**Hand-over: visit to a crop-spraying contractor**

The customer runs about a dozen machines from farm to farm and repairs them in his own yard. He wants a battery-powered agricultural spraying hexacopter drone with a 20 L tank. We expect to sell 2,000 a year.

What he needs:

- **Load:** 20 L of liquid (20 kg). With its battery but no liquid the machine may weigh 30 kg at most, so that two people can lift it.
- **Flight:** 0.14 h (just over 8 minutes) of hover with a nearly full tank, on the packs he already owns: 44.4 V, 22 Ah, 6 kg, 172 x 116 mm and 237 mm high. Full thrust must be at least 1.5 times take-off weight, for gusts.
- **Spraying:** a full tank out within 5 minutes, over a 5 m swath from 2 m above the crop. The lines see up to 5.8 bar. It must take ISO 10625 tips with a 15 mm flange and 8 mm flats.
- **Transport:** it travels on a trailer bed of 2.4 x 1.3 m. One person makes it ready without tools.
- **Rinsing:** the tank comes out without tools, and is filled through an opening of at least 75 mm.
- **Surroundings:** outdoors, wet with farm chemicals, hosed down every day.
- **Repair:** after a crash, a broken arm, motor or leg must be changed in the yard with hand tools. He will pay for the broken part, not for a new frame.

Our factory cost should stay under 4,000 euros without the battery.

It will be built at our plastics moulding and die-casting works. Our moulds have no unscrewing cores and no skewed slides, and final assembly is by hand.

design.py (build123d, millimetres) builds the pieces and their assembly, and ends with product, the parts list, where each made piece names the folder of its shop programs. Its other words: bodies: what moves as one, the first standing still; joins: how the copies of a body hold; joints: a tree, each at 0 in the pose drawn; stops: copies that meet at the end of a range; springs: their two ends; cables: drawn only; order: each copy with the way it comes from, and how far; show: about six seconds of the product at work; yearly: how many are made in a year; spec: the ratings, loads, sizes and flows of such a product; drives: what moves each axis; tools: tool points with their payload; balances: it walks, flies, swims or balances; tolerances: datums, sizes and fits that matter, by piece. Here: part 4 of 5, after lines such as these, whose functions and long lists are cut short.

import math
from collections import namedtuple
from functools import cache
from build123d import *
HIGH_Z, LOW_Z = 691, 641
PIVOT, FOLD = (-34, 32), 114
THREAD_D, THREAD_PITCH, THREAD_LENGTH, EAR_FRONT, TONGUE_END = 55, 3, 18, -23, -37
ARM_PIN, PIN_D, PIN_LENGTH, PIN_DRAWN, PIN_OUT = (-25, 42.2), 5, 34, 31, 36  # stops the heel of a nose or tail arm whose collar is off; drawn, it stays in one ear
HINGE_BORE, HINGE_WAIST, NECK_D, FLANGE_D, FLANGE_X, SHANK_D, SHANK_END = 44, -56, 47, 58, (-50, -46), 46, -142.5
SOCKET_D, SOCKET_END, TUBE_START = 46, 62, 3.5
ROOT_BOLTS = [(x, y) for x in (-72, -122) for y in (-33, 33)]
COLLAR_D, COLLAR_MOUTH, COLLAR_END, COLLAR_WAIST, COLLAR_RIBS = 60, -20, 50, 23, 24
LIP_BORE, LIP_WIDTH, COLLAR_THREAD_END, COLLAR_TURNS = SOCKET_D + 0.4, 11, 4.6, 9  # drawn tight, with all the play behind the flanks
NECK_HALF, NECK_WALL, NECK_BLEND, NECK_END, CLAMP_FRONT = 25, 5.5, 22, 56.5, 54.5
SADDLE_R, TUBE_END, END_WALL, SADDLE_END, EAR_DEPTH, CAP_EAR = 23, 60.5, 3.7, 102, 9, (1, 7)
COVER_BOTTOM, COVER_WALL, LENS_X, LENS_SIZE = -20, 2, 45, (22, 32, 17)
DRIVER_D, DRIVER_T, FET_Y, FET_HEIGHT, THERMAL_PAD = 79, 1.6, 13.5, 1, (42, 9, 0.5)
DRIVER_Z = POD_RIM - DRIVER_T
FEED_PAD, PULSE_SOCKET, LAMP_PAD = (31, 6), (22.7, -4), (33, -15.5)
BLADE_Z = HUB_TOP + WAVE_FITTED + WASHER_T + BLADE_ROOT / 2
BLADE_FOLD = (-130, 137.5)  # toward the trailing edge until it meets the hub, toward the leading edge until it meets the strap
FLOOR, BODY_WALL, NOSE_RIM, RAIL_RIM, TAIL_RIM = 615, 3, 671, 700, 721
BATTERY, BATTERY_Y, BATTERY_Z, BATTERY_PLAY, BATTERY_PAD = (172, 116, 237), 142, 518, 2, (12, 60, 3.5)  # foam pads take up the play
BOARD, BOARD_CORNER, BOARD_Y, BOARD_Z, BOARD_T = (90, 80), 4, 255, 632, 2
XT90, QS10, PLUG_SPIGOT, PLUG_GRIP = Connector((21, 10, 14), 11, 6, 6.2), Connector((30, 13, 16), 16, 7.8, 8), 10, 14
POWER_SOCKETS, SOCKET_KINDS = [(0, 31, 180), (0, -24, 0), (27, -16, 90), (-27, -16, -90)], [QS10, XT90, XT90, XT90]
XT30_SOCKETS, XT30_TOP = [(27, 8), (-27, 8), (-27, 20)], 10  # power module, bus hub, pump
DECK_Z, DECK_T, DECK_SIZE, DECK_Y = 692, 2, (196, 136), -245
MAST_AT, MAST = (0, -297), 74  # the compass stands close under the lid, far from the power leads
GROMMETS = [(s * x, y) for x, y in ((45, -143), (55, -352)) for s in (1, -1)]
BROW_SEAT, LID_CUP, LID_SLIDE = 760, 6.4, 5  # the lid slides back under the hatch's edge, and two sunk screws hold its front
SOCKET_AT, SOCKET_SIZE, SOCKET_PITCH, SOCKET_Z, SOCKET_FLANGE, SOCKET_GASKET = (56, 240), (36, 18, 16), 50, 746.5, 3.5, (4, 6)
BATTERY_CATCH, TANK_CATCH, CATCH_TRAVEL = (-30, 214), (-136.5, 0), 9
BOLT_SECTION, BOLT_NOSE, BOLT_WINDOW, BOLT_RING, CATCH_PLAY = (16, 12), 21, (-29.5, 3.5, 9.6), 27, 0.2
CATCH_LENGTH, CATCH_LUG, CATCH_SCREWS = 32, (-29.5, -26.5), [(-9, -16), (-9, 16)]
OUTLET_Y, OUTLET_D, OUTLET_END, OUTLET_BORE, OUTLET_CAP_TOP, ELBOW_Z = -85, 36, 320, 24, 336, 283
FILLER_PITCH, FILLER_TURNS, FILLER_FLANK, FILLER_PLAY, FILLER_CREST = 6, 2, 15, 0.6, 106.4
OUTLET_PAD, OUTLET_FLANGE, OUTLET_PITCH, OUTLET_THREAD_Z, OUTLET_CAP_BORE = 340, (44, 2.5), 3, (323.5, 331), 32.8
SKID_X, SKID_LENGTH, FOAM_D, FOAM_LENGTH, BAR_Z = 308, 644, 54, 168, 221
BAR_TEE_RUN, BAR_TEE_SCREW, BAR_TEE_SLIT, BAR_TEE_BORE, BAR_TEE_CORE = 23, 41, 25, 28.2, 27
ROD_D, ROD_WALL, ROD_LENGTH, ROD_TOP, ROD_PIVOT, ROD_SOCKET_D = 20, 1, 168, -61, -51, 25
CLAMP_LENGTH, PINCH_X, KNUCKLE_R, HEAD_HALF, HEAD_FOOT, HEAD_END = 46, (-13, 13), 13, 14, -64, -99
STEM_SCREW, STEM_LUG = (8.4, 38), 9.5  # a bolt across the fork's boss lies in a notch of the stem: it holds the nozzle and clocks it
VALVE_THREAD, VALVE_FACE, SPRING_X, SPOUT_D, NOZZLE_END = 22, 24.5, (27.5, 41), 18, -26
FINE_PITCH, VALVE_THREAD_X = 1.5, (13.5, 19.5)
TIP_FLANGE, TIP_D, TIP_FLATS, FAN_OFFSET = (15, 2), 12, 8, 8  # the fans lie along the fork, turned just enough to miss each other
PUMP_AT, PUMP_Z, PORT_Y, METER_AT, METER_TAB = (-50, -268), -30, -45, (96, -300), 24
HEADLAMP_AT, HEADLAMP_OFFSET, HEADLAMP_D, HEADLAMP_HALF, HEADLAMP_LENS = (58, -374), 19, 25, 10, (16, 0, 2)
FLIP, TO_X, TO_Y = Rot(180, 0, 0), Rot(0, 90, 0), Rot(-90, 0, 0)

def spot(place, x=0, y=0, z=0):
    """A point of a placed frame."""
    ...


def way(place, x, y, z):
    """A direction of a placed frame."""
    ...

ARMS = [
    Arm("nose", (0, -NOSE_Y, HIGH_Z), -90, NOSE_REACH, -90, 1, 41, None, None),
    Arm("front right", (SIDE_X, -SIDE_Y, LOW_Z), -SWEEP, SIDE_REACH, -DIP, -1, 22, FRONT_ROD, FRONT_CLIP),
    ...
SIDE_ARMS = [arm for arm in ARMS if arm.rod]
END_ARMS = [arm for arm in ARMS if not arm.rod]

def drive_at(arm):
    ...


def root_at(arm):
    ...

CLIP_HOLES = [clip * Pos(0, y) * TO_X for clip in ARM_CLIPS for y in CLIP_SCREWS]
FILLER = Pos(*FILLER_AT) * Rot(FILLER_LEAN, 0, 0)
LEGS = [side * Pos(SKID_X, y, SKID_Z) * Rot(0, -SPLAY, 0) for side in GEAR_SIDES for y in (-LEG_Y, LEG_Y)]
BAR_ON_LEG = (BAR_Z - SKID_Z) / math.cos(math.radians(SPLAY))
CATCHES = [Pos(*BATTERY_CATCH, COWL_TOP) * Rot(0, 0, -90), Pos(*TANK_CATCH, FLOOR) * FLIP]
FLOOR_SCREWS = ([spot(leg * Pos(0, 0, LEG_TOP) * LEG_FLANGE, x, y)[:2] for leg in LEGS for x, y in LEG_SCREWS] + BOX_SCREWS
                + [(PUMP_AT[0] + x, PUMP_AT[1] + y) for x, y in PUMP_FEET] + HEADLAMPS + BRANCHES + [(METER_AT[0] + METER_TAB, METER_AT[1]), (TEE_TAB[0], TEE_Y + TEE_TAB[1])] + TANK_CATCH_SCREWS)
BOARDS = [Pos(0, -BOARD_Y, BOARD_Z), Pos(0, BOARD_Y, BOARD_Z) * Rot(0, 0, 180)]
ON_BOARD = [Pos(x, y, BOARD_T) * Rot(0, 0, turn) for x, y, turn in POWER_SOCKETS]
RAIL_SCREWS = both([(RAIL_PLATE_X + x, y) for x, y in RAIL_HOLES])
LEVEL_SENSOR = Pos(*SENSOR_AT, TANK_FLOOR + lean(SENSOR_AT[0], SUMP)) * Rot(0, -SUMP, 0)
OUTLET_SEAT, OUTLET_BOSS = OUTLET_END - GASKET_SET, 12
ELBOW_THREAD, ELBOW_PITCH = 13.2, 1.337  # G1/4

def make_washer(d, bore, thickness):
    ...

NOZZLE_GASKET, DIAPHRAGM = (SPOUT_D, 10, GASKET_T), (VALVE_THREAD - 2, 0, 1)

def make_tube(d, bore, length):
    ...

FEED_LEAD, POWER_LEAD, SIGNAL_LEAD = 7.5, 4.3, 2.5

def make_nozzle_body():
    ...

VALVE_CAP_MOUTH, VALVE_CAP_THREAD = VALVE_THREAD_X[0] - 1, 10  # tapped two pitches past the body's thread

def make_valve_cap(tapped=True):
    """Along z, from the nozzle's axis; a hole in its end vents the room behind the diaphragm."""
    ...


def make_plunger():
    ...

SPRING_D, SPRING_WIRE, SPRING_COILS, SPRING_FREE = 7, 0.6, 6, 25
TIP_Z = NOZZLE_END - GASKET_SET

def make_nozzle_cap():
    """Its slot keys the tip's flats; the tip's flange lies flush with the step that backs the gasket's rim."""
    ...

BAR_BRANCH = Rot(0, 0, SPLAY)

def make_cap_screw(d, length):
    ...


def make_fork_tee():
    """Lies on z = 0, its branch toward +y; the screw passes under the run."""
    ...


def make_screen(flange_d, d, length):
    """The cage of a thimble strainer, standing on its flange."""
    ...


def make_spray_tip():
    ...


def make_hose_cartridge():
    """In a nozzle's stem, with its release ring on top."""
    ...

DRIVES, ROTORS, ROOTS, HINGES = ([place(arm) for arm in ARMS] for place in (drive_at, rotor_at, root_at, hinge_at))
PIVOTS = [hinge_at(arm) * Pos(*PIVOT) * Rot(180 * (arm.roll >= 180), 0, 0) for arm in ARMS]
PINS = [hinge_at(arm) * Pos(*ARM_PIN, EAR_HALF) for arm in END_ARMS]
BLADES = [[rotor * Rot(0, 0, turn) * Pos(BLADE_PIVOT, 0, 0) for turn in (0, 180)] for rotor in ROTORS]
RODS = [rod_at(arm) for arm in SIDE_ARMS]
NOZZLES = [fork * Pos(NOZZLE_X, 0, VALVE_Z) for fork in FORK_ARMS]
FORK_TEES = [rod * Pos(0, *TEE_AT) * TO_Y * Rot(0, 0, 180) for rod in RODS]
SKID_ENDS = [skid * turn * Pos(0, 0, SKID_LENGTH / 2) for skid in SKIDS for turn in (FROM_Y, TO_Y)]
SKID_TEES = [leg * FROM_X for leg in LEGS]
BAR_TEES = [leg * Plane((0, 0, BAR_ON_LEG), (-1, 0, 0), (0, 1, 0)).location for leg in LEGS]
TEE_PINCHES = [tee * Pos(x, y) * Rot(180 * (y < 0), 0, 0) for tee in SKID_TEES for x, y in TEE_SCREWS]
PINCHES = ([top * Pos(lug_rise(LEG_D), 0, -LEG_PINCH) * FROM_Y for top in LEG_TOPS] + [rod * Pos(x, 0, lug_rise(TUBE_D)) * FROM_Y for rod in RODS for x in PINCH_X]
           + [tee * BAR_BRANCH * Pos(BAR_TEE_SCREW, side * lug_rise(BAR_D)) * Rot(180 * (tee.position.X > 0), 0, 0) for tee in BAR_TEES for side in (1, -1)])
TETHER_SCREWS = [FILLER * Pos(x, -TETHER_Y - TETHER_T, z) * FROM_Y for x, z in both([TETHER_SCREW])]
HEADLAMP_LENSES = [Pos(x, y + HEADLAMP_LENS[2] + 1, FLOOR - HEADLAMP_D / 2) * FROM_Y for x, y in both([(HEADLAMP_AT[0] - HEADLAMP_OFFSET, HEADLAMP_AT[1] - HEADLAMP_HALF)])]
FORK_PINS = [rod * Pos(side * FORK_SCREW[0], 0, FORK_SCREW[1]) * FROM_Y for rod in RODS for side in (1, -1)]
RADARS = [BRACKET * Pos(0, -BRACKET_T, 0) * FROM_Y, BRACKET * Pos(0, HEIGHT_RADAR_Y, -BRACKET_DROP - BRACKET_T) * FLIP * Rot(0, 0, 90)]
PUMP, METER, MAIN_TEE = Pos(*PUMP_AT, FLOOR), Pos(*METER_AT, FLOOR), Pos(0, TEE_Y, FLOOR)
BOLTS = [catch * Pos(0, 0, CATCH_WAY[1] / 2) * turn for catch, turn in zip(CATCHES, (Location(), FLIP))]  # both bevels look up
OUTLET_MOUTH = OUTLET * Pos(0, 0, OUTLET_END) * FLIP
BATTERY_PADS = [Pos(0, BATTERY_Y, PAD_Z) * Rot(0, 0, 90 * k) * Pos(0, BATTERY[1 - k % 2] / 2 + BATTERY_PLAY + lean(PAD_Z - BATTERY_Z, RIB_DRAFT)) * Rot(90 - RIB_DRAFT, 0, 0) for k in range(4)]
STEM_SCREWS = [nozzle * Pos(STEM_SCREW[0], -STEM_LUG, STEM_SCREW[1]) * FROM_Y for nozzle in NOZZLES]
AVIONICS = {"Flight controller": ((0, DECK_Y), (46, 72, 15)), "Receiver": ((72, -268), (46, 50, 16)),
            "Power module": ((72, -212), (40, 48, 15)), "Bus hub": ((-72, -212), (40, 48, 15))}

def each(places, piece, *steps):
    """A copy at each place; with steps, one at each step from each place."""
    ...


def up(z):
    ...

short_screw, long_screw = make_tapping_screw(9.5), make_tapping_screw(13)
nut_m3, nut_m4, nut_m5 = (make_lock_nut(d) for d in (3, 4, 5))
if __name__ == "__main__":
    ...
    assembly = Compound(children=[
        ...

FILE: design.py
        *each(FORK_TEES, make_fork_tee()),  # Fork tee
        *each(FORK_TEES, long_screw, up(6)),  # Tee screw
        *each(NOZZLES, make_nozzle_body()),  # Nozzle body
        *each(STEM_SCREWS, make_cap_screw(3, 25)),  # Stem screw
        *each(STEM_SCREWS, nut_m3, up(-2 * STEM_LUG) * FLIP),  # Stem nut
        *each(NOZZLES, make_hose_cartridge()),  # Hose cartridge
        *each(NOZZLES, make_washer(*DIAPHRAGM), TO_X * up(VALVE_FACE)),  # Diaphragm
        *each(NOZZLES, make_plunger(), TO_X),  # Plunger
        *each(NOZZLES, make_tube(SPRING_D, SPRING_D - 2 * SPRING_WIRE, SPRING_X[1] - SPRING_X[0]), TO_X * up(SPRING_X[0])),  # Valve spring
        *each(NOZZLES, make_valve_cap(), TO_X),  # Valve cap
        *each(NOZZLES, make_screen(TIP_FLANGE[0], 9.5, 18), up(NOZZLE_END)),  # Nozzle screen
        *each(NOZZLES, make_washer(*NOZZLE_GASKET), up(TIP_Z)),  # Nozzle gasket
        *each(NOZZLES, make_spray_tip(), up(TIP_Z)),  # Spray tip
        *each(NOZZLES, make_nozzle_cap()),  # Nozzle cap
    ])


# The product's description


def one(name, k=0):
    return f"{name}-{k + 1}"


def some(name, count, k=0):
    """The k-th set of count copies."""
    return [one(name, k * count + j) for j in range(count)]


def tube_of(k):
    return ["Short tube-1", "Front right tube-1", "Long tube-1", "Short tube-2", "Long tube-2", "Front left tube-1"][k]


def blades_of(k):
    return some("Propeller blade CCW" if ARMS[k].spin > 0 else "Propeller blade CW", 2, k // 2)


def made(material, finish, **more):
    return {"material": material, "finish": finish, **more}


def bought(name, finish="stainless steel", **more):
    return {"bought": name, "finish": finish, **more}


def thread(male, d, pitch, start, end):
    return {"male": male, "d": d, "pitch": pitch, "from": start, "to": end}


def thread_z(male, d, pitch, z0, z1, x=0, y=0):
    return thread(male, d, pitch, [x, y, z0], [x, y, z1])


NYLON, CAST, TUBING = "PA6-GF30", "aluminium A380", "aluminium 6061-T6"
BLACK, MATT, PAINT, CARBON, GREEN = "#18181a plastic", "#232325 plastic", "#161618 paint", "#2a2a2e plastic", "#22a36e plastic"
PIECES = {
    "Body": made(NYLON, MATT), "Hood": made("ASA", MATT), "Lid": made("ASA", "#3b4048 plastic"), "Rear cover": made("ASA", MATT),
    "Battery box": made(NYLON, MATT), "Arm clip": made("TPU", MATT), "Rail plate": made("aluminium 5052-H32", PAINT), "Socket gasket": made("foam", "#262626 rubber"),
    "Catch housing": made(NYLON, MATT), "Catch bolt": made(NYLON, BLACK), "Catch spring": made("stainless steel 304", "stainless steel"),
    "Avionics deck": made("aluminium 5052-H32", PAINT), "Distribution board": made("FR4", "black plastic"), "Driver board": made("FR4", "green plastic"),
    "Tank": made("HDPE", "#f2f1ec plastic"), "Filler ring": made("PP", BLACK), "Filler cap": made("PP", BLACK), "Filler strap": made("TPU", MATT),
    "Outlet spigot": made("HDPE", "#f2f1ec plastic", threads=[thread_z(True, OUTLET_D, OUTLET_PITCH, *OUTLET_THREAD_Z)]),
    "Outlet cap": made("PP", BLACK, threads=[thread_z(False, ELBOW_THREAD, ELBOW_PITCH, OUTLET_SEAT - OUTLET_BOSS, OUTLET_SEAT), thread_z(False, OUTLET_D, OUTLET_PITCH, OUTLET_CAP_TOP, OUTLET_THREAD_Z[0] - 1)]),
    "Filler gasket": made("rubber EPDM", "black rubber"), "Outlet gasket": made("silicone", "white rubber"), "Tank foot": made("HDPE", "#2b2623 plastic"),
    "Leg": made(TUBING, PAINT), "Skid": made(TUBING, PAINT), "Crossbar": made(TUBING, PAINT), "Drop rod": made(TUBING, PAINT),
    "Leg socket": made(NYLON, BLACK), "Skid tee half": made(NYLON, BLACK), "Bar tee": made(NYLON, BLACK),
    "Foam sleeve": made("foam", "#262626 rubber"), "Skid plug": made("TPU", BLACK), "Radar bracket": made("aluminium 5052-H32", PAINT), "Bar strap": made(NYLON, BLACK),
    "Hinge base": made(NYLON, MATT), "Knuckle": made(NYLON, MATT), "Lock collar": made(NYLON, MATT),
    "Root cap": made(CAST, PAINT), "Pod gasket": made("silicone", "black rubber"), "Hose clip": made("TPU", BLACK), "Cable grommet": made("TPU", BLACK), "Phase grommet": made("TPU", BLACK),
    "Pod": made(CAST, PAINT), "Pod clamp": made(CAST, PAINT), "Pod cover": made(CAST, PAINT), "Rotor cap": made(CAST, PAINT), "Propeller hub": made("aluminium 7075-T6", "black anodised aluminium"),
    "Lamp lens": made("PC", "#8fd69a plastic"), "Shaft spacer": made(TUBING, "aluminium"), "Rotor shaft": made("stainless steel 420", "stainless steel"),
    "Propeller blade CCW": made(NYLON, "#2e2f34 plastic"), "Propeller blade CW": made(NYLON, "#2e2f34 plastic"),
    "Hub strap": made("aluminium 5052-H32", PAINT),
    "Rod clamp": made(NYLON, MATT), "Rod head": made(NYLON, MATT), "Fork hub": made(NYLON, MATT),
    "Fork arm": made(NYLON, MATT), "Nozzle body": made(NYLON, BLACK, threads=[thread(True, VALVE_THREAD, FINE_PITCH, *([x, 0, 0] for x in reversed(VALVE_THREAD_X)))]),
    "Valve cap": made(NYLON, BLACK, threads=[thread_z(False, VALVE_THREAD, FINE_PITCH, VALVE_CAP_MOUTH, VALVE_CAP_MOUTH + VALVE_CAP_THREAD)]),
    "Nozzle cap": made("acetal (POM)", GREEN),
    "Plunger": made("acetal (POM)", "white plastic"), "Diaphragm": made("rubber FKM", "black rubber"), "Nozzle gasket": made("rubber FKM", "black rubber"),
    "Valve spring": made("stainless steel 304", "stainless steel"),
}
for piece, entry in PIECES.items():
    entry["folder"] = piece.lower().replace(" ", "_")
PIECES |= {
    "Long tube": bought("carbon fibre tube 40 x 37 x 767, cut and drilled", CARBON, material="carbon fibre", grams=215),
    "Front right tube": bought("carbon fibre tube 40 x 37 x 767, cut and drilled 7 deg to the left", CARBON, material="carbon fibre", grams=215),
    "Front left tube": bought("carbon fibre tube 40 x 37 x 767, cut and drilled 7 deg to the right", CARBON, material="carbon fibre", grams=215),
    "Short tube": bought("carbon fibre tube 40 x 37 x 492, cut and drilled", CARBON, material="carbon fibre", grams=138),
    **{name: bought("blind rivet ISO 15983 4 x 10", material="stainless steel", grams=1.3, set=True) for name in ("Tube rivet", "Tee rivet")}, "Collar ring": bought("ORING 46x2", "black rubber"),
    "Cap seal": bought("ORING 85x2.5", "black rubber", material="silicone"),
    "Hinge lining": bought("self-adhesive fibre friction washer 5.3 x 14 x 1", "#3a3028 plastic", material="phenolic laminate", grams=0.2),
    "Disc spring": bought("disc spring DIN 2093 15 x 5.2 x 0.7, 800 N", material="stainless steel", grams=0.9),
    "Arm pin": bought("detent pin 5 x 34 with knob", material="stainless steel", grams=13),
    "Battery pad": bought("self-adhesive foam strip 12 x 60 x 3.5 with a slip film", "#262626 rubber", material="foam", grams=0.4),
    "Bearing wave washer": bought("wave spring washer 20 x 23.6 x 0.3, 40 N at 1.5 mm", material="stainless steel", grams=0.3, flexible=True),
    "Stator": bought("frameless outrunner motor 8120, 100 rpm/V, 48 V 60 A, sensorless, varnished", "copper", grams=430),
    "Magnet ring": bought("frameless outrunner motor 8120, 100 rpm/V, 48 V 60 A, sensorless, varnished", PAINT, grams=135),
    "Thermal pad": bought("self-adhesive thermal pad 42 x 9 x 0.5, 3 W/mK", "#8b8d90 rubber", material="silicone", grams=0.5),
    "Arm lamp": bought("green LED module 12 V 0.5 W", "white plastic", grams=3),
    "Bearing outer ring": bought("BEARING 6901"), "Bearing inner ring": bought("BEARING 6901"),
    "Circlip": bought("circlip DIN 472 24 x 1.2", material="stainless steel", grams=1, flexible=True),
    "Friction washer": bought("acetal thrust washer 10.2 x 24 x 1.5", BLACK, material="acetal (POM)", grams=0.8),
    "Wave washer": bought("wave spring washer 10.5 x 21 x 0.3, 150 N at 1 mm", material="stainless steel", grams=0.6, flexible=True),
    "Pivot sleeve": bought("spacer sleeve 10 x 6.2 x 10", material="stainless steel", grams=3.8),
    "End washer": bought("washer DIN 7349 5.3 x 15 x 2", material="stainless steel", grams=2.4),
    "Battery": bought("lithium polymer battery 12S 44.4 V 22 Ah 25 C with protection board and thermistor", "#303236 plastic", grams=6050),
    "Battery socket": bought("anti-spark panel socket QS12 60 V 250 A, 500 A peak", "#e8b81c plastic", grams=55),
    "Battery plug": bought("plug QS12 60 V 250 A, 500 A peak", "#e8b81c plastic", grams=45),
    "Feed socket": bought("board socket QS10 180 A, 300 A peak", "#e8b81c plastic", grams=25), "Feed plug": bought("plug QS10 180 A, 300 A peak", "#e8b81c plastic", grams=25),
    "Phase socket": bought("three-pole board socket MR60 60 A", "#e8b81c plastic", grams=4), "Phase plug": bought("three-pole plug MR60 60 A", "#e8b81c plastic", grams=5),
    "Board socket": bought("board socket XT90 90 A", "#e8b81c plastic", grams=8), "Power plug": bought("plug XT90 90 A", "#e8b81c plastic", grams=8),
    "Flight controller": bought("flight controller 5 V 3 W with gyroscopes, accelerometers and barometer", BLACK, grams=87),
    "Satellite unit": bought("GNSS receiver with compass 5 V 0.5 W on its stand", BLACK, grams=58), "Receiver": bought("radio receiver 2.4 GHz with telemetry 12 V 2 W", BLACK, grams=60),
    "Power module": bought("power module 11 to 60 V in, 5 V 3 A out, fused", BLACK, grams=41), "Bus hub": bought("CAN hub with 12 V 5 A supply, 60 V in, fused", BLACK, grams=55),
    "Antenna": bought("whip antenna 2.4 GHz with bulkhead stud", BLACK, grams=10, threads=[thread_z(True, 6, 1, 0, 9)]), "Antenna nut": bought("ISO4035 M6"),
    "Radar": bought("radar module 24 GHz 12 V 2.5 W, IP67", "#3a3a3a plastic", grams=90),
    **{f"{hand} headlamp": bought(f"LED headlamp 12 V 3 W, IP67, {hand.lower()}-hand", BLACK, grams=18) for hand in ("Right", "Left")},
    "Level sensor": bought("push-in optical level sensor 5 V with its seal and socket", BLACK, grams=8), "Sensor plug": bought("snap-in sensor plug, three poles, IP67", BLACK, grams=3),
    "Pump": bought("brushless motor with diaphragm pump and controller 48 V 3 A, 5.5 L/min, 5.8 bar", BLACK, grams=250),
    "Pump rotor": bought("brushless motor with diaphragm pump and controller 48 V 3 A, 5.5 L/min, 5.8 bar", PAINT, grams=60),
    "Flow meter": bought("turbine flow meter 5 V, 12 mm hose", BLACK, grams=35), "Main tee": bought("push-in tee 12-8-8 with tab", BLACK, grams=14),
    "Y connector": bought("push-in Y connector 8 mm", BLACK, grams=12), "Fork tee": bought("push-in tee 8-6-6", "#23305e plastic", grams=7),
    "Outlet elbow": bought("self-sealing push-in elbow G1/4 x 12 mm, shut when its hose is out", "#23305e plastic", grams=22, threads=[thread_z(True, ELBOW_THREAD, ELBOW_PITCH, 8, 0)]),
    "Tank filter": bought("thimble strainer 20 x 50, 50 mesh", material="stainless steel", grams=6), "Nozzle screen": bought("tip strainer 100 mesh", "#2f7d4f plastic", material="PP", grams=1),
    "Hose cartridge": bought("barbed push-in cartridge for 6 mm hose, 10 mm seat, with its seal", "#23305e plastic", material="acetal (POM)", grams=2),
    "Spray tip": bought("flat-fan tip 110-015, ISO 10625", GREEN, material="acetal (POM)", grams=2),
    "Vent valve": bought("umbrella valve 12 mm", "black rubber", material="silicone", grams=0.3), "Grommet": bought("rubber grommet 16 x 10", "black rubber", material="rubber EPDM", grams=1),
    "Front lens": bought("frosted lens 16 x 2", "#e6e3da plastic", material="PC", grams=0.5),
    "Floor insert": bought("INSERT M4x8", "brass"),
}
for size, names in {
    "TAPPING 2.9x9.5": ["Cover screw", "Board screw", "Deck screw", "Filler screw"], "TAPPING 2.9x13": ["Lid screw", "Socket screw", "Tee screw"], "TAPPING 3.9x16": ["Gear screw", "Strap screw", "Rail screw", "Catch screw"],
    "ISO4762 M3x10": ["Hub screw with thread lock"], "ISO4762 M3x20": ["Clamp screw"], "ISO4762 M3x25": ["Fork screw", "Stem screw"], "ISO7380 M3x12": ["Pod cover screw with thread lock"],
    "ISO4762 M4x16": ["Floor screw with thread lock", "Radar screw", "Pod clamp screw with thread lock"], "ISO7380 M4x16": ["Clip screw"],
    "ISO4762 M5x10": ["End screw with thread lock"], "ISO4762 M5x20": ["Root bolt"], "ISO4762 M5x40": ["Hinge bolt", "Rod bolt"], "ISO4762 M6x25": ["Pivot bolt with thread lock"],
    "ISO10511 M3": ["Clamp nut", "Fork nut", "Stem nut"], "ISO10511 M4": ["Clip nut", "Radar nut"], "ISO7040 M5": ["Hinge nut", "Root nut", "Rod nut"],
}.items():
    PIECES |= {name: bought(size) for name in names}

UP, DOWN, WORLD = (0, 0, 1), (0, 0, -1), Location()
UNSCREWED = 360 * COLLAR_TURNS
COLLAR_OFF = 360 * math.ceil((SOCKET_END - COLLAR_MOUTH) / THREAD_PITCH)  # free of its thread, it goes on over the socket
ROD_PINCHES, BAR_PINCHES = len(LEGS), len(LEGS) + len(RODS) * len(PINCH_X)
HOVER_RPM, TOP_RPM = 3000, 4000
bodies, joins, joints, stops, drives = {"frame": ["Body-1"]}, [], [], [], []


def joint(name, kind, on, moves, place, axis, **more):
    joints.append({"name": name, "type": kind, "on": on, "moves": moves, "at": spot(place), "axis": way(place, *axis), **more})


def in_line(arm, turn=0):
    """The rotor's angle at which its blades lie along its arm, or turned from there."""
    return {f"{arm.name} rotor": (arm.heading + turn - arm.angle) % 180}


def folded(arm):
    return {f"{arm.name} collar": UNSCREWED, **in_line(arm), f"{arm.name} fold": FOLD}


def before_folding(arm):
    """A low arm swings under the raised rod of the arm behind it; a high one follows when the low one is folded."""
    first = {f"{arm.name} collar": UNSCREWED, **in_line(arm, 0 if arm.rod else 90)}
    if not arm.rod:
        return first | {f"{arm.name} pin": PIN_DRAWN}
    mate = next(other for other in SIDE_ARMS if other is not arm and other.motor[0] == arm.motor[0])
    return first | ({f"{mate.name} rod": 90} if arm.motor[2] == LOW_Z else folded(mate) | in_line(ARMS[0]))


for k, arm in enumerate(ARMS):
    link, rotor, collar = f"{arm.name} arm", f"{arm.name} rotor", f"{arm.name} collar"
    tube, blades, washers = tube_of(k), blades_of(k), some("Friction washer", 4, k)
    bodies[link] = ([tube] + [one(name, k) for name in ("Knuckle", "Cable grommet", "Pod", "Phase grommet", "Pod clamp", "Pod cover", "Pod gasket", "Thermal pad", "Driver board", "Phase socket", "Phase plug", "Arm lamp", "Lamp lens")]
                    + [one(name, k) for name in ("Stator", "Bearing wave washer", "Circlip")] + some("Tube rivet", 2, k) + some("Hinge lining", 2, k)
                    + some("Pod clamp screw with thread lock", 4, k) + some("Pod cover screw with thread lock", 4, k) + some("Bearing outer ring", 2, k))
    bodies[collar] = [one("Lock collar", k), one("Collar ring", k)]
    bodies[rotor] = ([one(name, k) for name in ("Rotor cap", "Magnet ring", "Rotor shaft", "Shaft spacer", "End washer", "End screw with thread lock", "Propeller hub", "Hub strap")]
                     + some("Bearing inner ring", 2, k) + some("Hub screw with thread lock", 4, k) + some("Pivot bolt with thread lock", 2, k)
                     + some("Pivot sleeve", 2, k) + some("Wave washer", 2, k) + washers)
    # The winding's three ends are soldered into the plug, which is bonded under the stator
    joins += [[one(a, k), one(b, k), how] for a, b, how in (
        ("Stator", "Pod", "glue"), ("Magnet ring", "Rotor cap", "glue"), ("Rotor shaft", "Rotor cap", "press"), ("Thermal pad", "Pod cover", "glue"), ("Phase socket", "Driver board", "solder"),
        ("Arm lamp", "Pod cover", "glue"), ("Lamp lens", "Pod cover", "glue"), ("Phase plug", "Stator", "glue"), ("Phase grommet", "Pod", "snap"), ("Cable grommet", "Pod", "snap"))]
    joins += [[lining, one("Knuckle", k), "glue"] for lining in some("Hinge lining", 2, k)] + [[one("Bearing outer ring", 2 * k + 1), one("Pod", k), "glue"]]
    joins += [[tube, one("Knuckle", k), "glue"], [tube, one("Pod clamp", k), "clamp"], [tube, one("Pod", k), "clamp"]] + [[rivet, tube, "stake"] for rivet in some("Tube rivet", 2, k)]
    joint(f"{arm.name} fold", "hinge", "frame", link, HINGES[k] * Pos(*PIVOT), UP, range=[0, FOLD], after=before_folding(arm), holds_by=[one("Lock collar", k), one("Hinge base", k)])
    # The collar's thread runs on the base; off it, the collar stays on its O-ring and folds with the arm
    joint(collar, "screw", link, collar, HINGES[k], (1, 0, 0), pitch=THREAD_PITCH, range=[0, COLLAR_OFF], comes_out=True)
    joint(rotor, "hinge", link, rotor, ROTORS[k], UP)
    stops += [{"joint": f"{arm.name} fold", "at": angle, "between": [one("Knuckle", k), one("Hinge base", k)]} for angle in (0, FOLD)]
    drives.append({"joint": rotor, "by": [one("Stator", k), one("Magnet ring", k)], "rated": 2.8, "peak": 5.5, "speed": TOP_RPM * 6})
    for j, blade in enumerate(blades):
        name = f"{arm.name} blade {j + 1}"
        bodies[name] = [blade]
        joint(name, "hinge", rotor, name, BLADES[k][j] * up(BLADE_Z), (0, 0, arm.spin), range=BLADE_FOLD, holds_by=[washers[2 * j], blade])

for k, arm in enumerate(END_ARMS):
    pin, copy, base = f"{arm.name} pin", one("Arm pin", k), one("Hinge base", ARMS.index(arm))
    bodies[pin] = [copy]
    joint(pin, "slide", "frame", pin, PINS[k], UP, range=[0, PIN_OUT], comes_out=True, holds_by=[copy, base])
    stops.append({"joint": pin, "at": 0, "between": [copy, base]})

NOZZLE_PARTS = ("Fork arm", "Fork screw", "Fork nut", "Nozzle body", "Stem screw", "Stem nut", "Hose cartridge", "Diaphragm", "Plunger", "Valve spring", "Valve cap", "Nozzle screen", "Nozzle gasket", "Spray tip", "Nozzle cap")
for k, arm in enumerate(SIDE_ARMS):
    link, rod, tube = f"{arm.name} arm", f"{arm.name} rod", tube_of(ARMS.index(arm))
    bodies[link] += [one(name, k) for name in ("Hose clip", "Rod clamp", "Rod bolt", "Rod nut")] + [one(name, ROD_PINCHES + 2 * k + j) for name in ("Clamp screw", "Clamp nut") for j in (0, 1)]
    bodies[rod] = [one(name, k) for name in ("Rod head", "Drop rod", "Fork hub", "Fork tee", "Tee screw")] + [copy for name in NOZZLE_PARTS for copy in some(name, 2, k)]
    joins += [[one("Hose clip", k), tube, "press"], [one("Rod clamp", k), tube, "clamp"], [one("Drop rod", k), one("Rod head", k), "glue"], [one("Drop rod", k), one("Fork hub", k), "glue"]]
    joins += [[one(name, j), one("Nozzle body", j), how] for j in (2 * k, 2 * k + 1) for name, how in (("Hose cartridge", "press"), ("Nozzle screen", "press"), ("Nozzle cap", "snap"))]
    joint(rod, "hinge", link, rod, RODS[k] * up(ROD_PIVOT), (1, 0, 0), range=[0, 90], holds_by=[one("Rod head", k), one("Rod clamp", k)])
    stops += [{"joint": rod, "at": angle, "between": [one("Rod head", k), one("Rod clamp", k)]} for angle in (0, 90)]

bodies |= {"filler cap": ["Filler ring-1", "Filler cap-1", "Cap seal-1", "Filler strap-1", *some("Filler screw", 2), "Vent valve-1", "Filler gasket-1"], "outlet cap": ["Outlet cap-1", "Outlet gasket-1", "Tank filter-1", "Outlet elbow-1"]}
CAP_TURNS = 4
for cap, neck, pitch in (("filler cap", FILLER, FILLER_PITCH), ("outlet cap", OUTLET_MOUTH, OUTLET_PITCH)):
    joint(cap, "screw", "frame", cap, neck, UP, pitch=pitch, range=[0, 360 * CAP_TURNS], comes_out=True)
bodies |= {"pump rotor": ["Pump rotor-1"]}
joint("pump", "hinge", "frame", "pump rotor", PUMP * up(PUMP_Z), (0, 1, 0))
springs = []
for k, name in enumerate(("battery latch", "tank latch")):
    bodies[name] = [one("Catch bolt", k)]
    joint(name, "slide", "frame", name, BOLTS[k], (-1, 0, 0), range=[0, CATCH_TRAVEL])
    stops += [{"joint": name, "at": end, "between": [one("Catch bolt", k), one("Catch housing", k)]} for end in (0, CATCH_TRAVEL)]
    springs.append({"copy": one("Catch spring", k), "from": ["frame", spot(BOLTS[k], CATCH_LUG[1])], "to": [name, spot(BOLTS[k], BOLT_WINDOW[1])]})
drives.append({"joint": "pump", "by": ["Pump-1", "Pump rotor-1"], "rated": 0.2, "peak": 0.4, "speed": 3000 * 6})

BAR_OF_LEG = (0, 1, 1, 0)
for k in range(len(LEGS)):
    leg, skid, bar = one("Leg", k), one("Skid", k // 2), one("Crossbar", BAR_OF_LEG[k])
    joins += [[half, tube, "clamp"] for half in some("Skid tee half", 2, k) for tube in (leg, skid)]
    joins += [[one("Bar tee", k), leg, "glue"], [one("Tee rivet", k), leg, "stake"], [one("Bar tee", k), bar, "clamp"]]
    joins += [[one("Leg socket", k), leg, "clamp"], [one("Foam sleeve", k), skid, "press"], [one("Skid plug", k), skid, "press"], [one("Grommet", k), "Body-1", "snap"], [one("Battery pad", k), "Battery box-1", "glue"]]
joins += [[copy, "Tank-1", "weld"] for copy in ["Outlet spigot-1", *some("Tank foot", 2)]]  # on a hot plate
joins += [[insert, "Body-1", "press"] for insert in some("Floor insert", len(FLOOR_SCREWS))]  # knurled, and set hot
joins += [[nut, "Body-1", "press"] for nut in some("Root nut", len(ROOT_BOLTS) * len(ARMS))]
joins += [[one(name), "Avionics deck-1", "glue"] for name in [*AVIONICS, "Satellite unit"]]  # on pads of foam tape, which peel off
for socket, plug, count in (("Feed socket", "Feed plug", 1), ("Board socket", "Power plug", 3)):
    for k in range(len(BOARDS) * count):
        joins += [[one(socket, k), one("Distribution board", k // count), "solder"], [one(plug, k), one(socket, k), "press"]]
joins += [["Battery plug-1", "Battery socket-1", "press"], ["Sensor plug-1", "Level sensor-1", "press"]]
joins += [[jaw, "Crossbar-1", "clamp"] for jaw in ["Radar bracket-1", *some("Bar strap", 2)]]
joins += [["Front lens-1", "Right headlamp-1", "glue"], ["Front lens-2", "Left headlamp-1", "glue"], ["Filler strap-1", "Filler cap-1", "snap"]]
joins += [["Cap seal-1", seat, "press"] for seat in ("Filler cap-1", "Filler ring-1")]
joins += [["Filler gasket-1", "Filler ring-1", "press"], ["Outlet gasket-1", "Outlet cap-1", "press"], ["Tank filter-1", "Outlet gasket-1", "press"]]
joins += [["Tank-1", "Body-1", "rests"], ["Battery-1", "Battery box-1", "rests"], ["Vent valve-1", "Filler cap-1", "snap"], ["Level sensor-1", "Tank-1", "snap"]]


def put(copies, place=None, toward=UP, travel=60, **more):
    """A step: the copies come from that way of the frame. Without a frame, they are the first of their group."""
    copies = [copies] if isinstance(copies, str) else copies
    return {"put": copies, **({"from": way(place, *toward), "travel": travel} if place is not None else {}), **more}


def group(name, steps, *way_in):
    return [{"group": name, "steps": steps}, *([put("@" + name, *way_in)] if way_in else [])]


def pinch(j):
    return [put(one("Clamp screw", j), PINCHES[j], UP, 24), put(one("Clamp nut", j), PINCHES[j], DOWN, 8)]


def drive_steps(k):
    """The cover and the board go in together and plug into the stator; their leads slide in the grommet."""
    at, outer, inner = DRIVES[k], some("Bearing outer ring", 2, k), some("Bearing inner ring", 2, k)
    stator = [put(one("Stator", k)), put(one("Phase plug", k), at, DOWN)]
    rotor = [put(one("Rotor cap", k)), put(one("Rotor shaft", k), at, UP), put(one("Magnet ring", k), at, DOWN)]
    board = [put(one("Driver board", k)), put(one("Phase socket", k), at, UP)]
    cover = [put(one("Pod cover", k)), put([one(name, k) for name in ("Thermal pad", "Arm lamp", "Pod gasket")], at, UP), *group(f"driver {k + 1}", board, at, UP), put(one("Lamp lens", k), at, DOWN)]
    stack = ([outer[1], inner[1]], one("Shaft spacer", k), [outer[0], inner[0]], one("Bearing wave washer", k), one("Circlip", k))
    return [put(one("Pod", k)), put(one("Phase grommet", k), at, UP), *[put(copies, at, DOWN) for copies in stack],
            *group(f"stator {k + 1}", stator, at, UP), *group(f"rotor {k + 1}", rotor, at, UP), put(one("End washer", k), at, DOWN), put(one("End screw with thread lock", k), at, DOWN),
            *group(f"pod cover {k + 1}", cover, at, DOWN), put(some("Pod cover screw with thread lock", 4, k), at, DOWN), put(one("Cable grommet", k), at, (1, 0, 0))]


def from_both_sides(name, k, place):
    return [put(copy, place, toward, 20) for copy, toward in zip(some(name, 2, k), (UP, DOWN))]


def arm_steps(k):
    arm, at, out = ARMS[k], HINGES[k], (1, 0, 0)
    steps = [put(one("Knuckle", k)), put(tube_of(k), at, out, 80), *from_both_sides("Tube rivet", k, at), *from_both_sides("Hinge lining", k, PIVOTS[k]),
             put(one("Hinge base", k), at, (-1, 0, 0)), *from_both_sides("Disc spring", k, PIVOTS[k]), put(one("Hinge bolt", k), PIVOTS[k], UP), put(one("Hinge nut", k), PIVOTS[k], DOWN),
             *group(f"collar {k + 1}", [put(one("Lock collar", k)), put(one("Collar ring", k), at, (-1, 0, 0))]),
             {"put": [f"@collar {k + 1}"], "path": [way(at, COLLAR_TURNS * THREAD_PITCH, 0, 0), way(at, arm.reach, 0, 0)], "lead": THREAD_PITCH, "at": spot(at)}]
    if not arm.rod:
        j = END_ARMS.index(arm)
        steps.append(put(one("Arm pin", j), PINS[j]))
    if arm.rod:
        j = SIDE_ARMS.index(arm)
        steps += [put(one("Hose clip", j), at, out, arm.clip), put(one("Rod clamp", j), at, out, arm.rod), *pinch(ROD_PINCHES + 2 * j), *pinch(ROD_PINCHES + 2 * j + 1)]
    return steps + [*group(f"drive {k + 1}", drive_steps(k), DRIVES[k], DOWN, 80), put(one("Pod clamp", k), DRIVES[k], UP), put(some("Pod clamp screw with thread lock", 4, k), DRIVES[k], UP)]


def propeller_steps(k):
    at, washers = ROTORS[k], some("Friction washer", 4, k)
    stack = (some("Pivot sleeve", 2, k), some("Wave washer", 2, k), washers[::2], blades_of(k), washers[1::2], one("Hub strap", k), some("Pivot bolt with thread lock", 2, k))
    steps = [put(one("Propeller hub", k))] + [put(copies, at) for copies in stack]
    return [*group(f"propeller {k + 1}", steps, at, UP), put(some("Hub screw with thread lock", 4, k), at)]


def rod_steps(k):
    at = RODS[k]
    steps = [put(one("Fork hub", k)), put(one("Drop rod", k), at, UP), put(one("Rod head", k), at, UP), put(one("Fork tee", k), FORK_TEES[k]), put(one("Tee screw", k), FORK_TEES[k])]
    for j in (2 * k, 2 * k + 1):
        nozzle = [put(one("Nozzle body", j)), put(one("Hose cartridge", j), at, UP, 20)] + [put(one(name, j), NOZZLES[j], (1, 0, 0), 40) for name in ("Diaphragm", "Plunger", "Valve spring", "Valve cap")]
        nozzle += [put(one(name, j), NOZZLES[j], DOWN, 40) for name in ("Nozzle screen", "Nozzle gasket")]
        nozzle += [*group(f"tip {j + 1}", [put(one("Nozzle cap", j)), put(one("Spray tip", j), at, UP, 40)]), put(f"@tip {j + 1}", at, DOWN, 40, turn={"at": spot(NOZZLES[j]), "axis": DOWN, "angle": 90})]
        steps += [put(one("Fork arm", j), at, DOWN, 30), put(one("Fork screw", j), FORK_PINS[j], UP, 30), put(one("Fork nut", j), FORK_PINS[j], DOWN, 10), *group(f"nozzle {j + 1}", nozzle, at, DOWN, 45),
                  put(one("Stem screw", j), STEM_SCREWS[j], UP, 30), put(one("Stem nut", j), STEM_SCREWS[j], DOWN, 10)]
    return [*group(f"drop rod {k + 1}", steps, at, DOWN, 30), put(one("Rod bolt", k), path=[way(at, 48, 0, 0), way(at, 0, 0, -60)]), put(one("Rod nut", k), at, (-1, 0, 0), 12)]


def trestle_steps(j):
    """A crossbar with its two legs and their sockets."""
    steps = [put(one("Crossbar", j))]
    for k in (k for k, bar in enumerate(BAR_OF_LEG) if bar == j):
        leg = [put(one("Leg", k)), put(one("Bar tee", k), LEGS[k], DOWN, BAR_ON_LEG + BAR_TEE_RUN), put(one("Tee rivet", k), LEGS[k], (1, 0, 0), 20), put(one("Leg socket", k), LEGS[k], UP, 90), *pinch(k)]
        steps += [*group(f"leg {k + 1}", leg, BAR_TEES[k] * BAR_BRANCH, (-1, 0, 0), 40), *pinch(BAR_PINCHES + 2 * k), *pinch(BAR_PINCHES + 2 * k + 1)]
    return group(f"trestle {j + 1}", steps, WORLD, DOWN)


def gear_steps():
    legs = range(len(LEGS))
    steps = [*trestle_steps(0), *trestle_steps(1), put(some("Floor screw with thread lock", 4 * len(LEGS)), WORLD, DOWN, 17), put(some("Skid", 2), WORLD, DOWN, 30)]
    for k in legs:
        steps += [*from_both_sides("Skid tee half", k, SKID_TEES[k]), *[put(one("Gear screw", j), TEE_PINCHES[j], UP, 45) for j in range(4 * k, 4 * k + 4)]]
    for k in legs:
        steps += [put(one("Foam sleeve", k), SKID_ENDS[k], UP, FOAM_LENGTH + 5), put(one("Skid plug", k), SKID_ENDS[k], UP, 20)]
    radar = [put("Radar bracket-1"), put("Radar-2", RADARS[1]), put(some("Radar screw", 4), RADARS[1]), put(some("Radar nut", 4), RADARS[1], DOWN, 15)]
    return steps + [put(some("Bar strap", 2), RADARS[0], DOWN, 30), *group("radar bracket", radar, RADARS[0], UP, 110), put("Radar-1", RADARS[0]), put(some("Strap screw", 4), RADARS[0])]


def screwed_on(cap, neck, pitch, further):
    return {"put": [cap], "path": [way(neck, 0, 0, CAP_TURNS * pitch), way(neck, 0, 0, further)], "lead": pitch, "at": spot(neck)}


def tank_steps():
    lid = [put("Filler cap-1"), put("Vent valve-1", FILLER, DOWN), put("Filler strap-1", FILLER)]
    cap = [put("Filler ring-1"), put("Filler gasket-1", FILLER, DOWN), put("Cap seal-1", FILLER), *group("filler lid", lid, FILLER), put(some("Filler screw", 2), TETHER_SCREWS[0], UP, 20)]
    outlet = [put("Outlet cap-1"), put("Outlet gasket-1", WORLD), put("Tank filter-1", WORLD), put("Outlet elbow-1", WORLD, DOWN)]
    return [put("Tank-1"), put(["Outlet spigot-1", *some("Tank foot", 2)], WORLD, DOWN), put("Level sensor-1", LEVEL_SENSOR, DOWN),
            *group("outlet", outlet), screwed_on("@outlet", OUTLET_MOUTH, OUTLET_PITCH, 55), *group("filler", cap), screwed_on("@filler", FILLER, FILLER_PITCH, 20)]


def clip_steps(k):
    at = CLIP_HOLES[2 * k]
    return [put(one("Arm clip", k), at), put(some("Clip screw", 2, k), at, UP, 100), put(some("Clip nut", 2, k), at, DOWN, 12)]


def catch_steps(k):
    inside = [put(one("Catch housing", k)), put(one("Catch bolt", k), CATCHES[k], DOWN, 20), put(one("Catch spring", k), CATCHES[k], DOWN, 20)]
    return group(f"catch {k + 1}", inside, CATCHES[k], UP)


def past_catch(k):
    return {one("Catch bolt", k): way(CATCHES[k], -CATCH_TRAVEL, 0, 0)}


floor_screws, cover_screws = some("Floor screw with thread lock", len(FLOOR_SCREWS)), some("Cover screw", 8)
order = [put("Body-1"), put(some("Floor insert", len(FLOOR_SCREWS)), WORLD, UP, 110), put(some("Root nut", 4 * len(ARMS)), WORLD, DOWN, 80), put(some("Grommet", 4), WORLD, DOWN, 20),
         put(some("Antenna", 2), WORLD, DOWN, 20), put(some("Antenna nut", 2), WORLD)]
for k in range(len(BOARDS)):
    order += [*group(f"board {k + 1}", [put(one("Distribution board", k)), put([one("Feed socket", k), *some("Board socket", 3, k)], WORLD)], WORLD, UP, 110), put(some("Board screw", 4, k), WORLD, UP, 110)]
order += [*clip_steps(0), *clip_steps(1), put(some("Rail plate", 2), WORLD, UP, 80), put(some("Rail screw", len(RAIL_SCREWS)), WORLD), *catch_steps(1)]
for k, lamp in enumerate(("Right headlamp-1", "Left headlamp-1")):
    order += group(f"headlamp {k + 1}", [put(lamp), put(one("Front lens", k), HEADLAMP_LENSES[k], UP, 10)], WORLD, DOWN)
order += [put(["Pump-1", "Pump rotor-1"], WORLD, DOWN), put(["Battery box-1", "Flow meter-1", "Main tee-1", *some("Y connector", 2)], WORLD, DOWN),
          put(floor_screws[4 * len(LEGS):], WORLD, DOWN), *[put(one("Battery pad", k), place, UP, 20) for k, place in enumerate(BATTERY_PADS)], *gear_steps()]
for k in range(len(ARMS)):
    order += [*group(f"arm {k + 1}", arm_steps(k), WORLD, UP, 100), put(one("Root cap", k), WORLD), put(some("Root bolt", 4, k), WORLD)]
order += [step for k in range(len(RODS)) for step in rod_steps(k)]
cowl = [put("Rear cover-1"), *catch_steps(0), put(some("Catch screw", 2), WORLD)]
# Leads and hoses go in with the pieces that they join
order += [put("Battery socket-1", WORLD), put(some("Socket screw", 2), WORLD), put("Socket gasket-1", WORLD), put(some("Power plug", 6) + some("Feed plug", 2), WORLD)]
order += [put("Avionics deck-1", WORLD, UP, 90), put(some("Deck screw", 4), WORLD), put([one(name) for name in [*AVIONICS, "Satellite unit"]], WORLD), put("Hood-1", WORLD, UP, 150),
          put("Lid-1", path=[(0, -LID_SLIDE, 0), (0, 0, 60)]), *group("cowl", cowl, WORLD, UP, 80), put(cover_screws + some("Lid screw", 2), WORLD), put("Battery-1", WORLD, UP, 260, aside=past_catch(0)),
          *group("tank", tank_steps()), put("@tank", WORLD, UP, 560, aside=past_catch(1)), put("Sensor plug-1", LEVEL_SENSOR, DOWN, 20)]

order += [step for k in range(len(ARMS)) for step in propeller_steps(k)] + [put("Battery plug-1", WORLD)]

RED, DARK, GREY, HOSE = "#b3201b rubber", "black rubber", "#8b8d90 rubber", "#e4e1d6 clear"
POLES = ((1, RED), (-1, DARK))
UNIT_TOP, DRIVER_TOP = DECK_Z + DECK_T + 15, DRIVER_Z + DRIVER_T


def lead(d, finish, *points):
    """A cable through points of the frame, or through (body, point), which follows its neighbours; (body, point, direction) sets its way."""
    points = [point if isinstance(point[0], str) else ("frame", point) for point in points]
    legs = [Vector(b[1]) - Vector(a[1]) for a, b in zip(points, points[1:])]
    ways = [a.normalized() * b.length + b.normalized() * a.length for a, b in zip(legs[:1] + legs, legs + legs[-1:])]
    return {"d": d, "finish": finish, "through": [[body, tuple(Vector(at)), tuple(Vector(*given or [along]).normalized())] for (body, at, *given), along in zip(points, ways)]}


def aimed(point, direction):
    return ("frame", point, direction)


def on(body, place, point, direction=None):
    return (body, spot(place, *point), *([way(place, *direction)] if direction else []))


def shifted(points, *by):
    return [(point[0], *shifted(point[1:2], *by), *point[2:]) if isinstance(point[0], str) else tuple(Vector(point) + Vector(by)) for point in points]


def across(side, points):
    """Points of the right side, or their mirror images."""
    return [(side * x, y, z) for x, y, z in points]


def plug_pin(board, socket, pole, direction=UP):
    return on("frame", BOARDS[board] * ON_BOARD[socket], (pole * SOCKET_KINDS[socket].pitch / 2, 0, SOCKET_KINDS[socket].size[2] + PLUG_GRIP), direction)


def small_socket(k):
    return on("frame", BOARDS[0], (*XT30_SOCKETS[k], BOARD_T + XT30_TOP), UP)


def through_deck(side, row, outward=False):
    """Up through a slot of the deck and over, into the flight controller or, outward, into the unit beside it."""
    y, (x0, x1, aside) = DECK_Y + 6 * (row - 2), (38, 68, 30) if outward else (30, 9, 0)
    crown = UNIT_TOP + 2 + math.hypot(x1 - x0, aside) / 2
    return [aimed((side * x0, y, DECK_Z), UP), aimed((side * x0, y, UNIT_TOP + 2), UP), (side * (x0 + x1) / 2, y + aside / 2, crown), aimed((side * x1, y + aside, UNIT_TOP), DOWN)]


def backward(points):
    return [(*point[:2], *[-Vector(given) for given in point[2:]]) if isinstance(point[0], str) else point for point in reversed(points)]


def through_floor(grommet, x=0, y=0):
    """Up through a grommet."""
    return [aimed((GROMMETS[grommet][0] + x, GROMMETS[grommet][1] + y, z), UP) for z in (FLOOR - 2, FLOOR + 6)]


COIL_R, COIL_PITCH, COIL_TURNS, COIL_START = 12, 80, 4, 100  # the leads lie coiled in the tube: 120 of slack, which the folding arm draws out


def coil(link, root, core):
    stations = [root * Pos(COIL_START + quarter * COIL_PITCH / 4, 0, 0) * Rot(90 * (quarter + 1) - 120 * core, 0, 0) for quarter in range(4 * COIL_TURNS + 1)]
    turns = [on(link, station, (0, COIL_R, 0), (COIL_PITCH, 0, 2 * math.pi * COIL_R)) for station in stations]
    return turns + [on(link, stations[-1] * Rot(45, 0, 0), (COIL_PITCH / 4, COIL_R - 2, 0), (1, 0, 0))]


def through_arm(arm, core):
    """From the shank's end, through the hinge and the tube, to the driver board; core is -1, 0 or 1."""
    link, root, drive, out, side = f"{arm.name} arm", root_at(arm), drive_at(arm), (1, 0, 0), math.copysign(1, arm.motor[0])
    if arm.rod and arm.motor[2] == HIGH_Z:
        mouth = [on("frame", root, (x, side * y, 5.5 * core)) for x, y in ((-148, 19), (-144, 3), (-126, -8))]
    else:
        mouth = [on("frame", root, (SHANK_END, 5.5 * core, -6 if not arm.rod else 8))]
    y, inward = -FEED_PAD[1] * core, (-1, 0, 0)
    in_pod = [((FEED_PAD[0] - DRIVER_TOP, y, 0), inward), ((FEED_PAD[0], y, DRIVER_TOP), DOWN)] if core else [((34, -1, 0), inward), ((*PULSE_SOCKET, DRIVER_TOP + 4), DOWN)]
    gripped = [((x, y, 0), inward) for x in (TUBE_END + 10, NECK_END - 2)]
    return mouth + [on("frame", root, (-70, 5.5 * core, 0), out), on(link, root, (SOCKET_END, 5.5 * core, 0), out)] + coil(link, root, core) + [on(link, drive, *point) for point in gripped + in_pod]


# Rails and what they feed
# 44.4 V: battery (12S; 135 A in a hover with a full tank, 62 A empty, 330 A at full throttle), QS12 plug (250 A, 500 A peak), a pair of 6 AWG leads and a QS10 plug (180 A) to each distribution board (170 A at most).
#   Pulling the plug isolates the machine; the pilot disarms by radio.
#   Each rotor motor: its driver board in the pod, by an XT90 plug and a pair of 12 AWG leads through the arm (23 A in a full hover, 55 A at full throttle); an MR60 plug to the three phases, whose back EMF tells the rotor's angle; 12 V to its lamp.
#   Pump (3 A, controller built in), power module and bus hub: each by an XT30 plug behind a fuse of the front board.
# 5 V, 3 A: power module to the flight controller, and from there the satellite unit, flow meter and level sensor, each in its own lead.
# 12 V, 5 A: bus hub to the receiver, both radars (with CAN) and both headlamps.
# Signals: a pulse lead from the flight controller to each driver board and to the pump; from the receiver, control and telemetry to the flight controller and a coaxial lead to each antenna.
ALONG_RAIL = [(107, 135, 738), (118, 98, 712), (140, 58, 682), (150, 0, 674.5), (150, -128, 674.5), (122, -158, 674), (70, -160, 674)]
TO_SHANK = {"nose": [(0, -291, 680)], "tail": [(0, 291, 680)], "front": [(42, -266, 679), (58, -235, 673), (64, -203, 662), (82, -186, 654)], "rear": [(31, 263, 681), (52, 242, 688), (74, 232, 688)]}
cables = []
for pole, colour in POLES:
    (x, y), top, cups = (SOCKET_AT[0], SOCKET_AT[1] - 9 * pole), SOCKET_Z + SOCKET_SIZE[2] + PLUG_GRIP, SOCKET_Z - 9
    bend = 40 - 9 * pole
    cables += [lead(9.5, colour, aimed((x, y - 2 * bend, BATTERY_Z + BATTERY[2]), UP), aimed((x, y - 2 * bend, top), UP), (x, y - bend, top + bend), aimed((x, y, top), DOWN)),
               lead(FEED_LEAD, colour, aimed((x - 3, y, cups), DOWN), plug_pin(1, 0, pole, DOWN)),
               lead(FEED_LEAD, colour, aimed((x + SOCKET_SIZE[1] / 2, y, cups + 4), (1, 0, 0)), *shifted([(106, 195, 737)] + ALONG_RAIL[:-2], -4 * pole, 0, 0), *shifted(ALONG_RAIL[-2:], 0, 4 * pole, 0),
                    (22 - 6 * pole, -172 + 3 * pole, 672), (4 - 8 * pole, -202, 686), plug_pin(0, 0, pole, DOWN))]
for k, (arm, (board, socket)) in enumerate(zip(ARMS, ((0, 1), (0, 2), (1, 3), (1, 1), (1, 2), (0, 3)))):
    link, side, inner = f"{arm.name} arm", math.copysign(1, arm.motor[0]), TO_SHANK[arm.name.split()[0]]
    for pole, colour in POLES:
        pin = plug_pin(board, socket, pole)
        aside = Vector(pin[1]) - Vector(plug_pin(board, socket, 0)[1])
        cables.append(lead(POWER_LEAD, colour, pin, *shifted(across(side, inner[:1]), *aside), *shifted(across(side, inner[1:]), 0, 0, 3 * pole), *through_arm(arm, pole)))
    for pole, colour in POLES:
        cables.append(lead(1, colour, *[on(link, DRIVES[k], (x, y + pole, DRIVER_TOP + z)) for x, y, z in ((*LAMP_PAD, 0.5), (DRIVER_D / 2, LAMP_PAD[1] + 1, 0.8), (LENS_X + 2, LAMP_PAD[1] + 4, -3))]))
    if board:
        row = 2 + (k - 2)
        behind = [(-45, -215, 672), (-66, -168, 672)] + across(-1, ALONG_RAIL[-2::-1] + [(106, 185, 738), (92, 222, 727)])
        onward = {2: [(-30, 250, 712), (45, 250, 704), (74, 236, 693)], 3: [(-45, 262, 705), (-6, 296, 689)], 4: [(-70, 246, 712), (-68, 243, 695)]}[k]
        signal = backward(through_deck(-1, row)) + shifted(behind, 2.6 * (k - 3) - 0.5, 0, 0) + onward
    else:
        signal = backward(through_deck(side, 4 * (k == 1) + (k == 5))) + (across(side, [(44, -232, 672), (66, -204, 663), (82, -187, 654)]) if arm.rod else [(22, -272, 676), (4, -298, 682)])
    cables.append(lead(SIGNAL_LEAD, GREY, *signal, *through_arm(arm, 0)))
for pole, colour in POLES:
    cables += [lead(2, colour, *[(x, y + 1.5 * pole, UNIT_TOP - 8) for x in (edge, math.copysign(23, edge))]) for edge, y in ((49, -273), (52, -215), (-52, -215))]
    cables.append(lead(2, colour, *[(1.5 * pole, MAST_AT[1] + 21, z) for z in (DECK_Z + DECK_T + MAST, UNIT_TOP)]))
for side in (1, -1):
    lamp = [aimed((side * (HEADLAMP_AT[0] - HEADLAMP_OFFSET), HEADLAMP_AT[1] + HEADLAMP_HALF, FLOOR - HEADLAMP_D / 2), (0, 1, 0)), *across(side, [(48, -353, 603)])]
    inboard = [(55, -342, 662), (48, -312, 675), (0, -303, 664), (-32, -285, 672)] if side > 0 else [(-55, -340, 666), (-50, -295, 674)]
    route = [*lamp, *through_floor(2 + (side < 0), side * 2.5), *inboard, *through_deck(-1, side < 0, True)]
    cables += [lead(1.4, DARK, *shifted(route, 0.5 * pole, 0.5 * pole * side, 0.4 * pole)) for pole, _ in POLES]
RECEIVER_Y = AVIONICS["Receiver"][0][1] - AVIONICS["Receiver"][1][1] / 2
(BUS_X, BUS_Y), (_, BUS_DEPTH, _) = AVIONICS["Bus hub"]
for pole, colour in POLES:
    y, z = RECEIVER_Y + 6 + 1.5 * pole, UNIT_TOP - 8
    cables.append(lead(2, colour, aimed((BUS_X + 1.5 * pole, BUS_Y - BUS_DEPTH / 2, z), (0, -1, 0)), *[aimed((x, y, z), (1, 0, 0)) for x in (-30, 49)]))
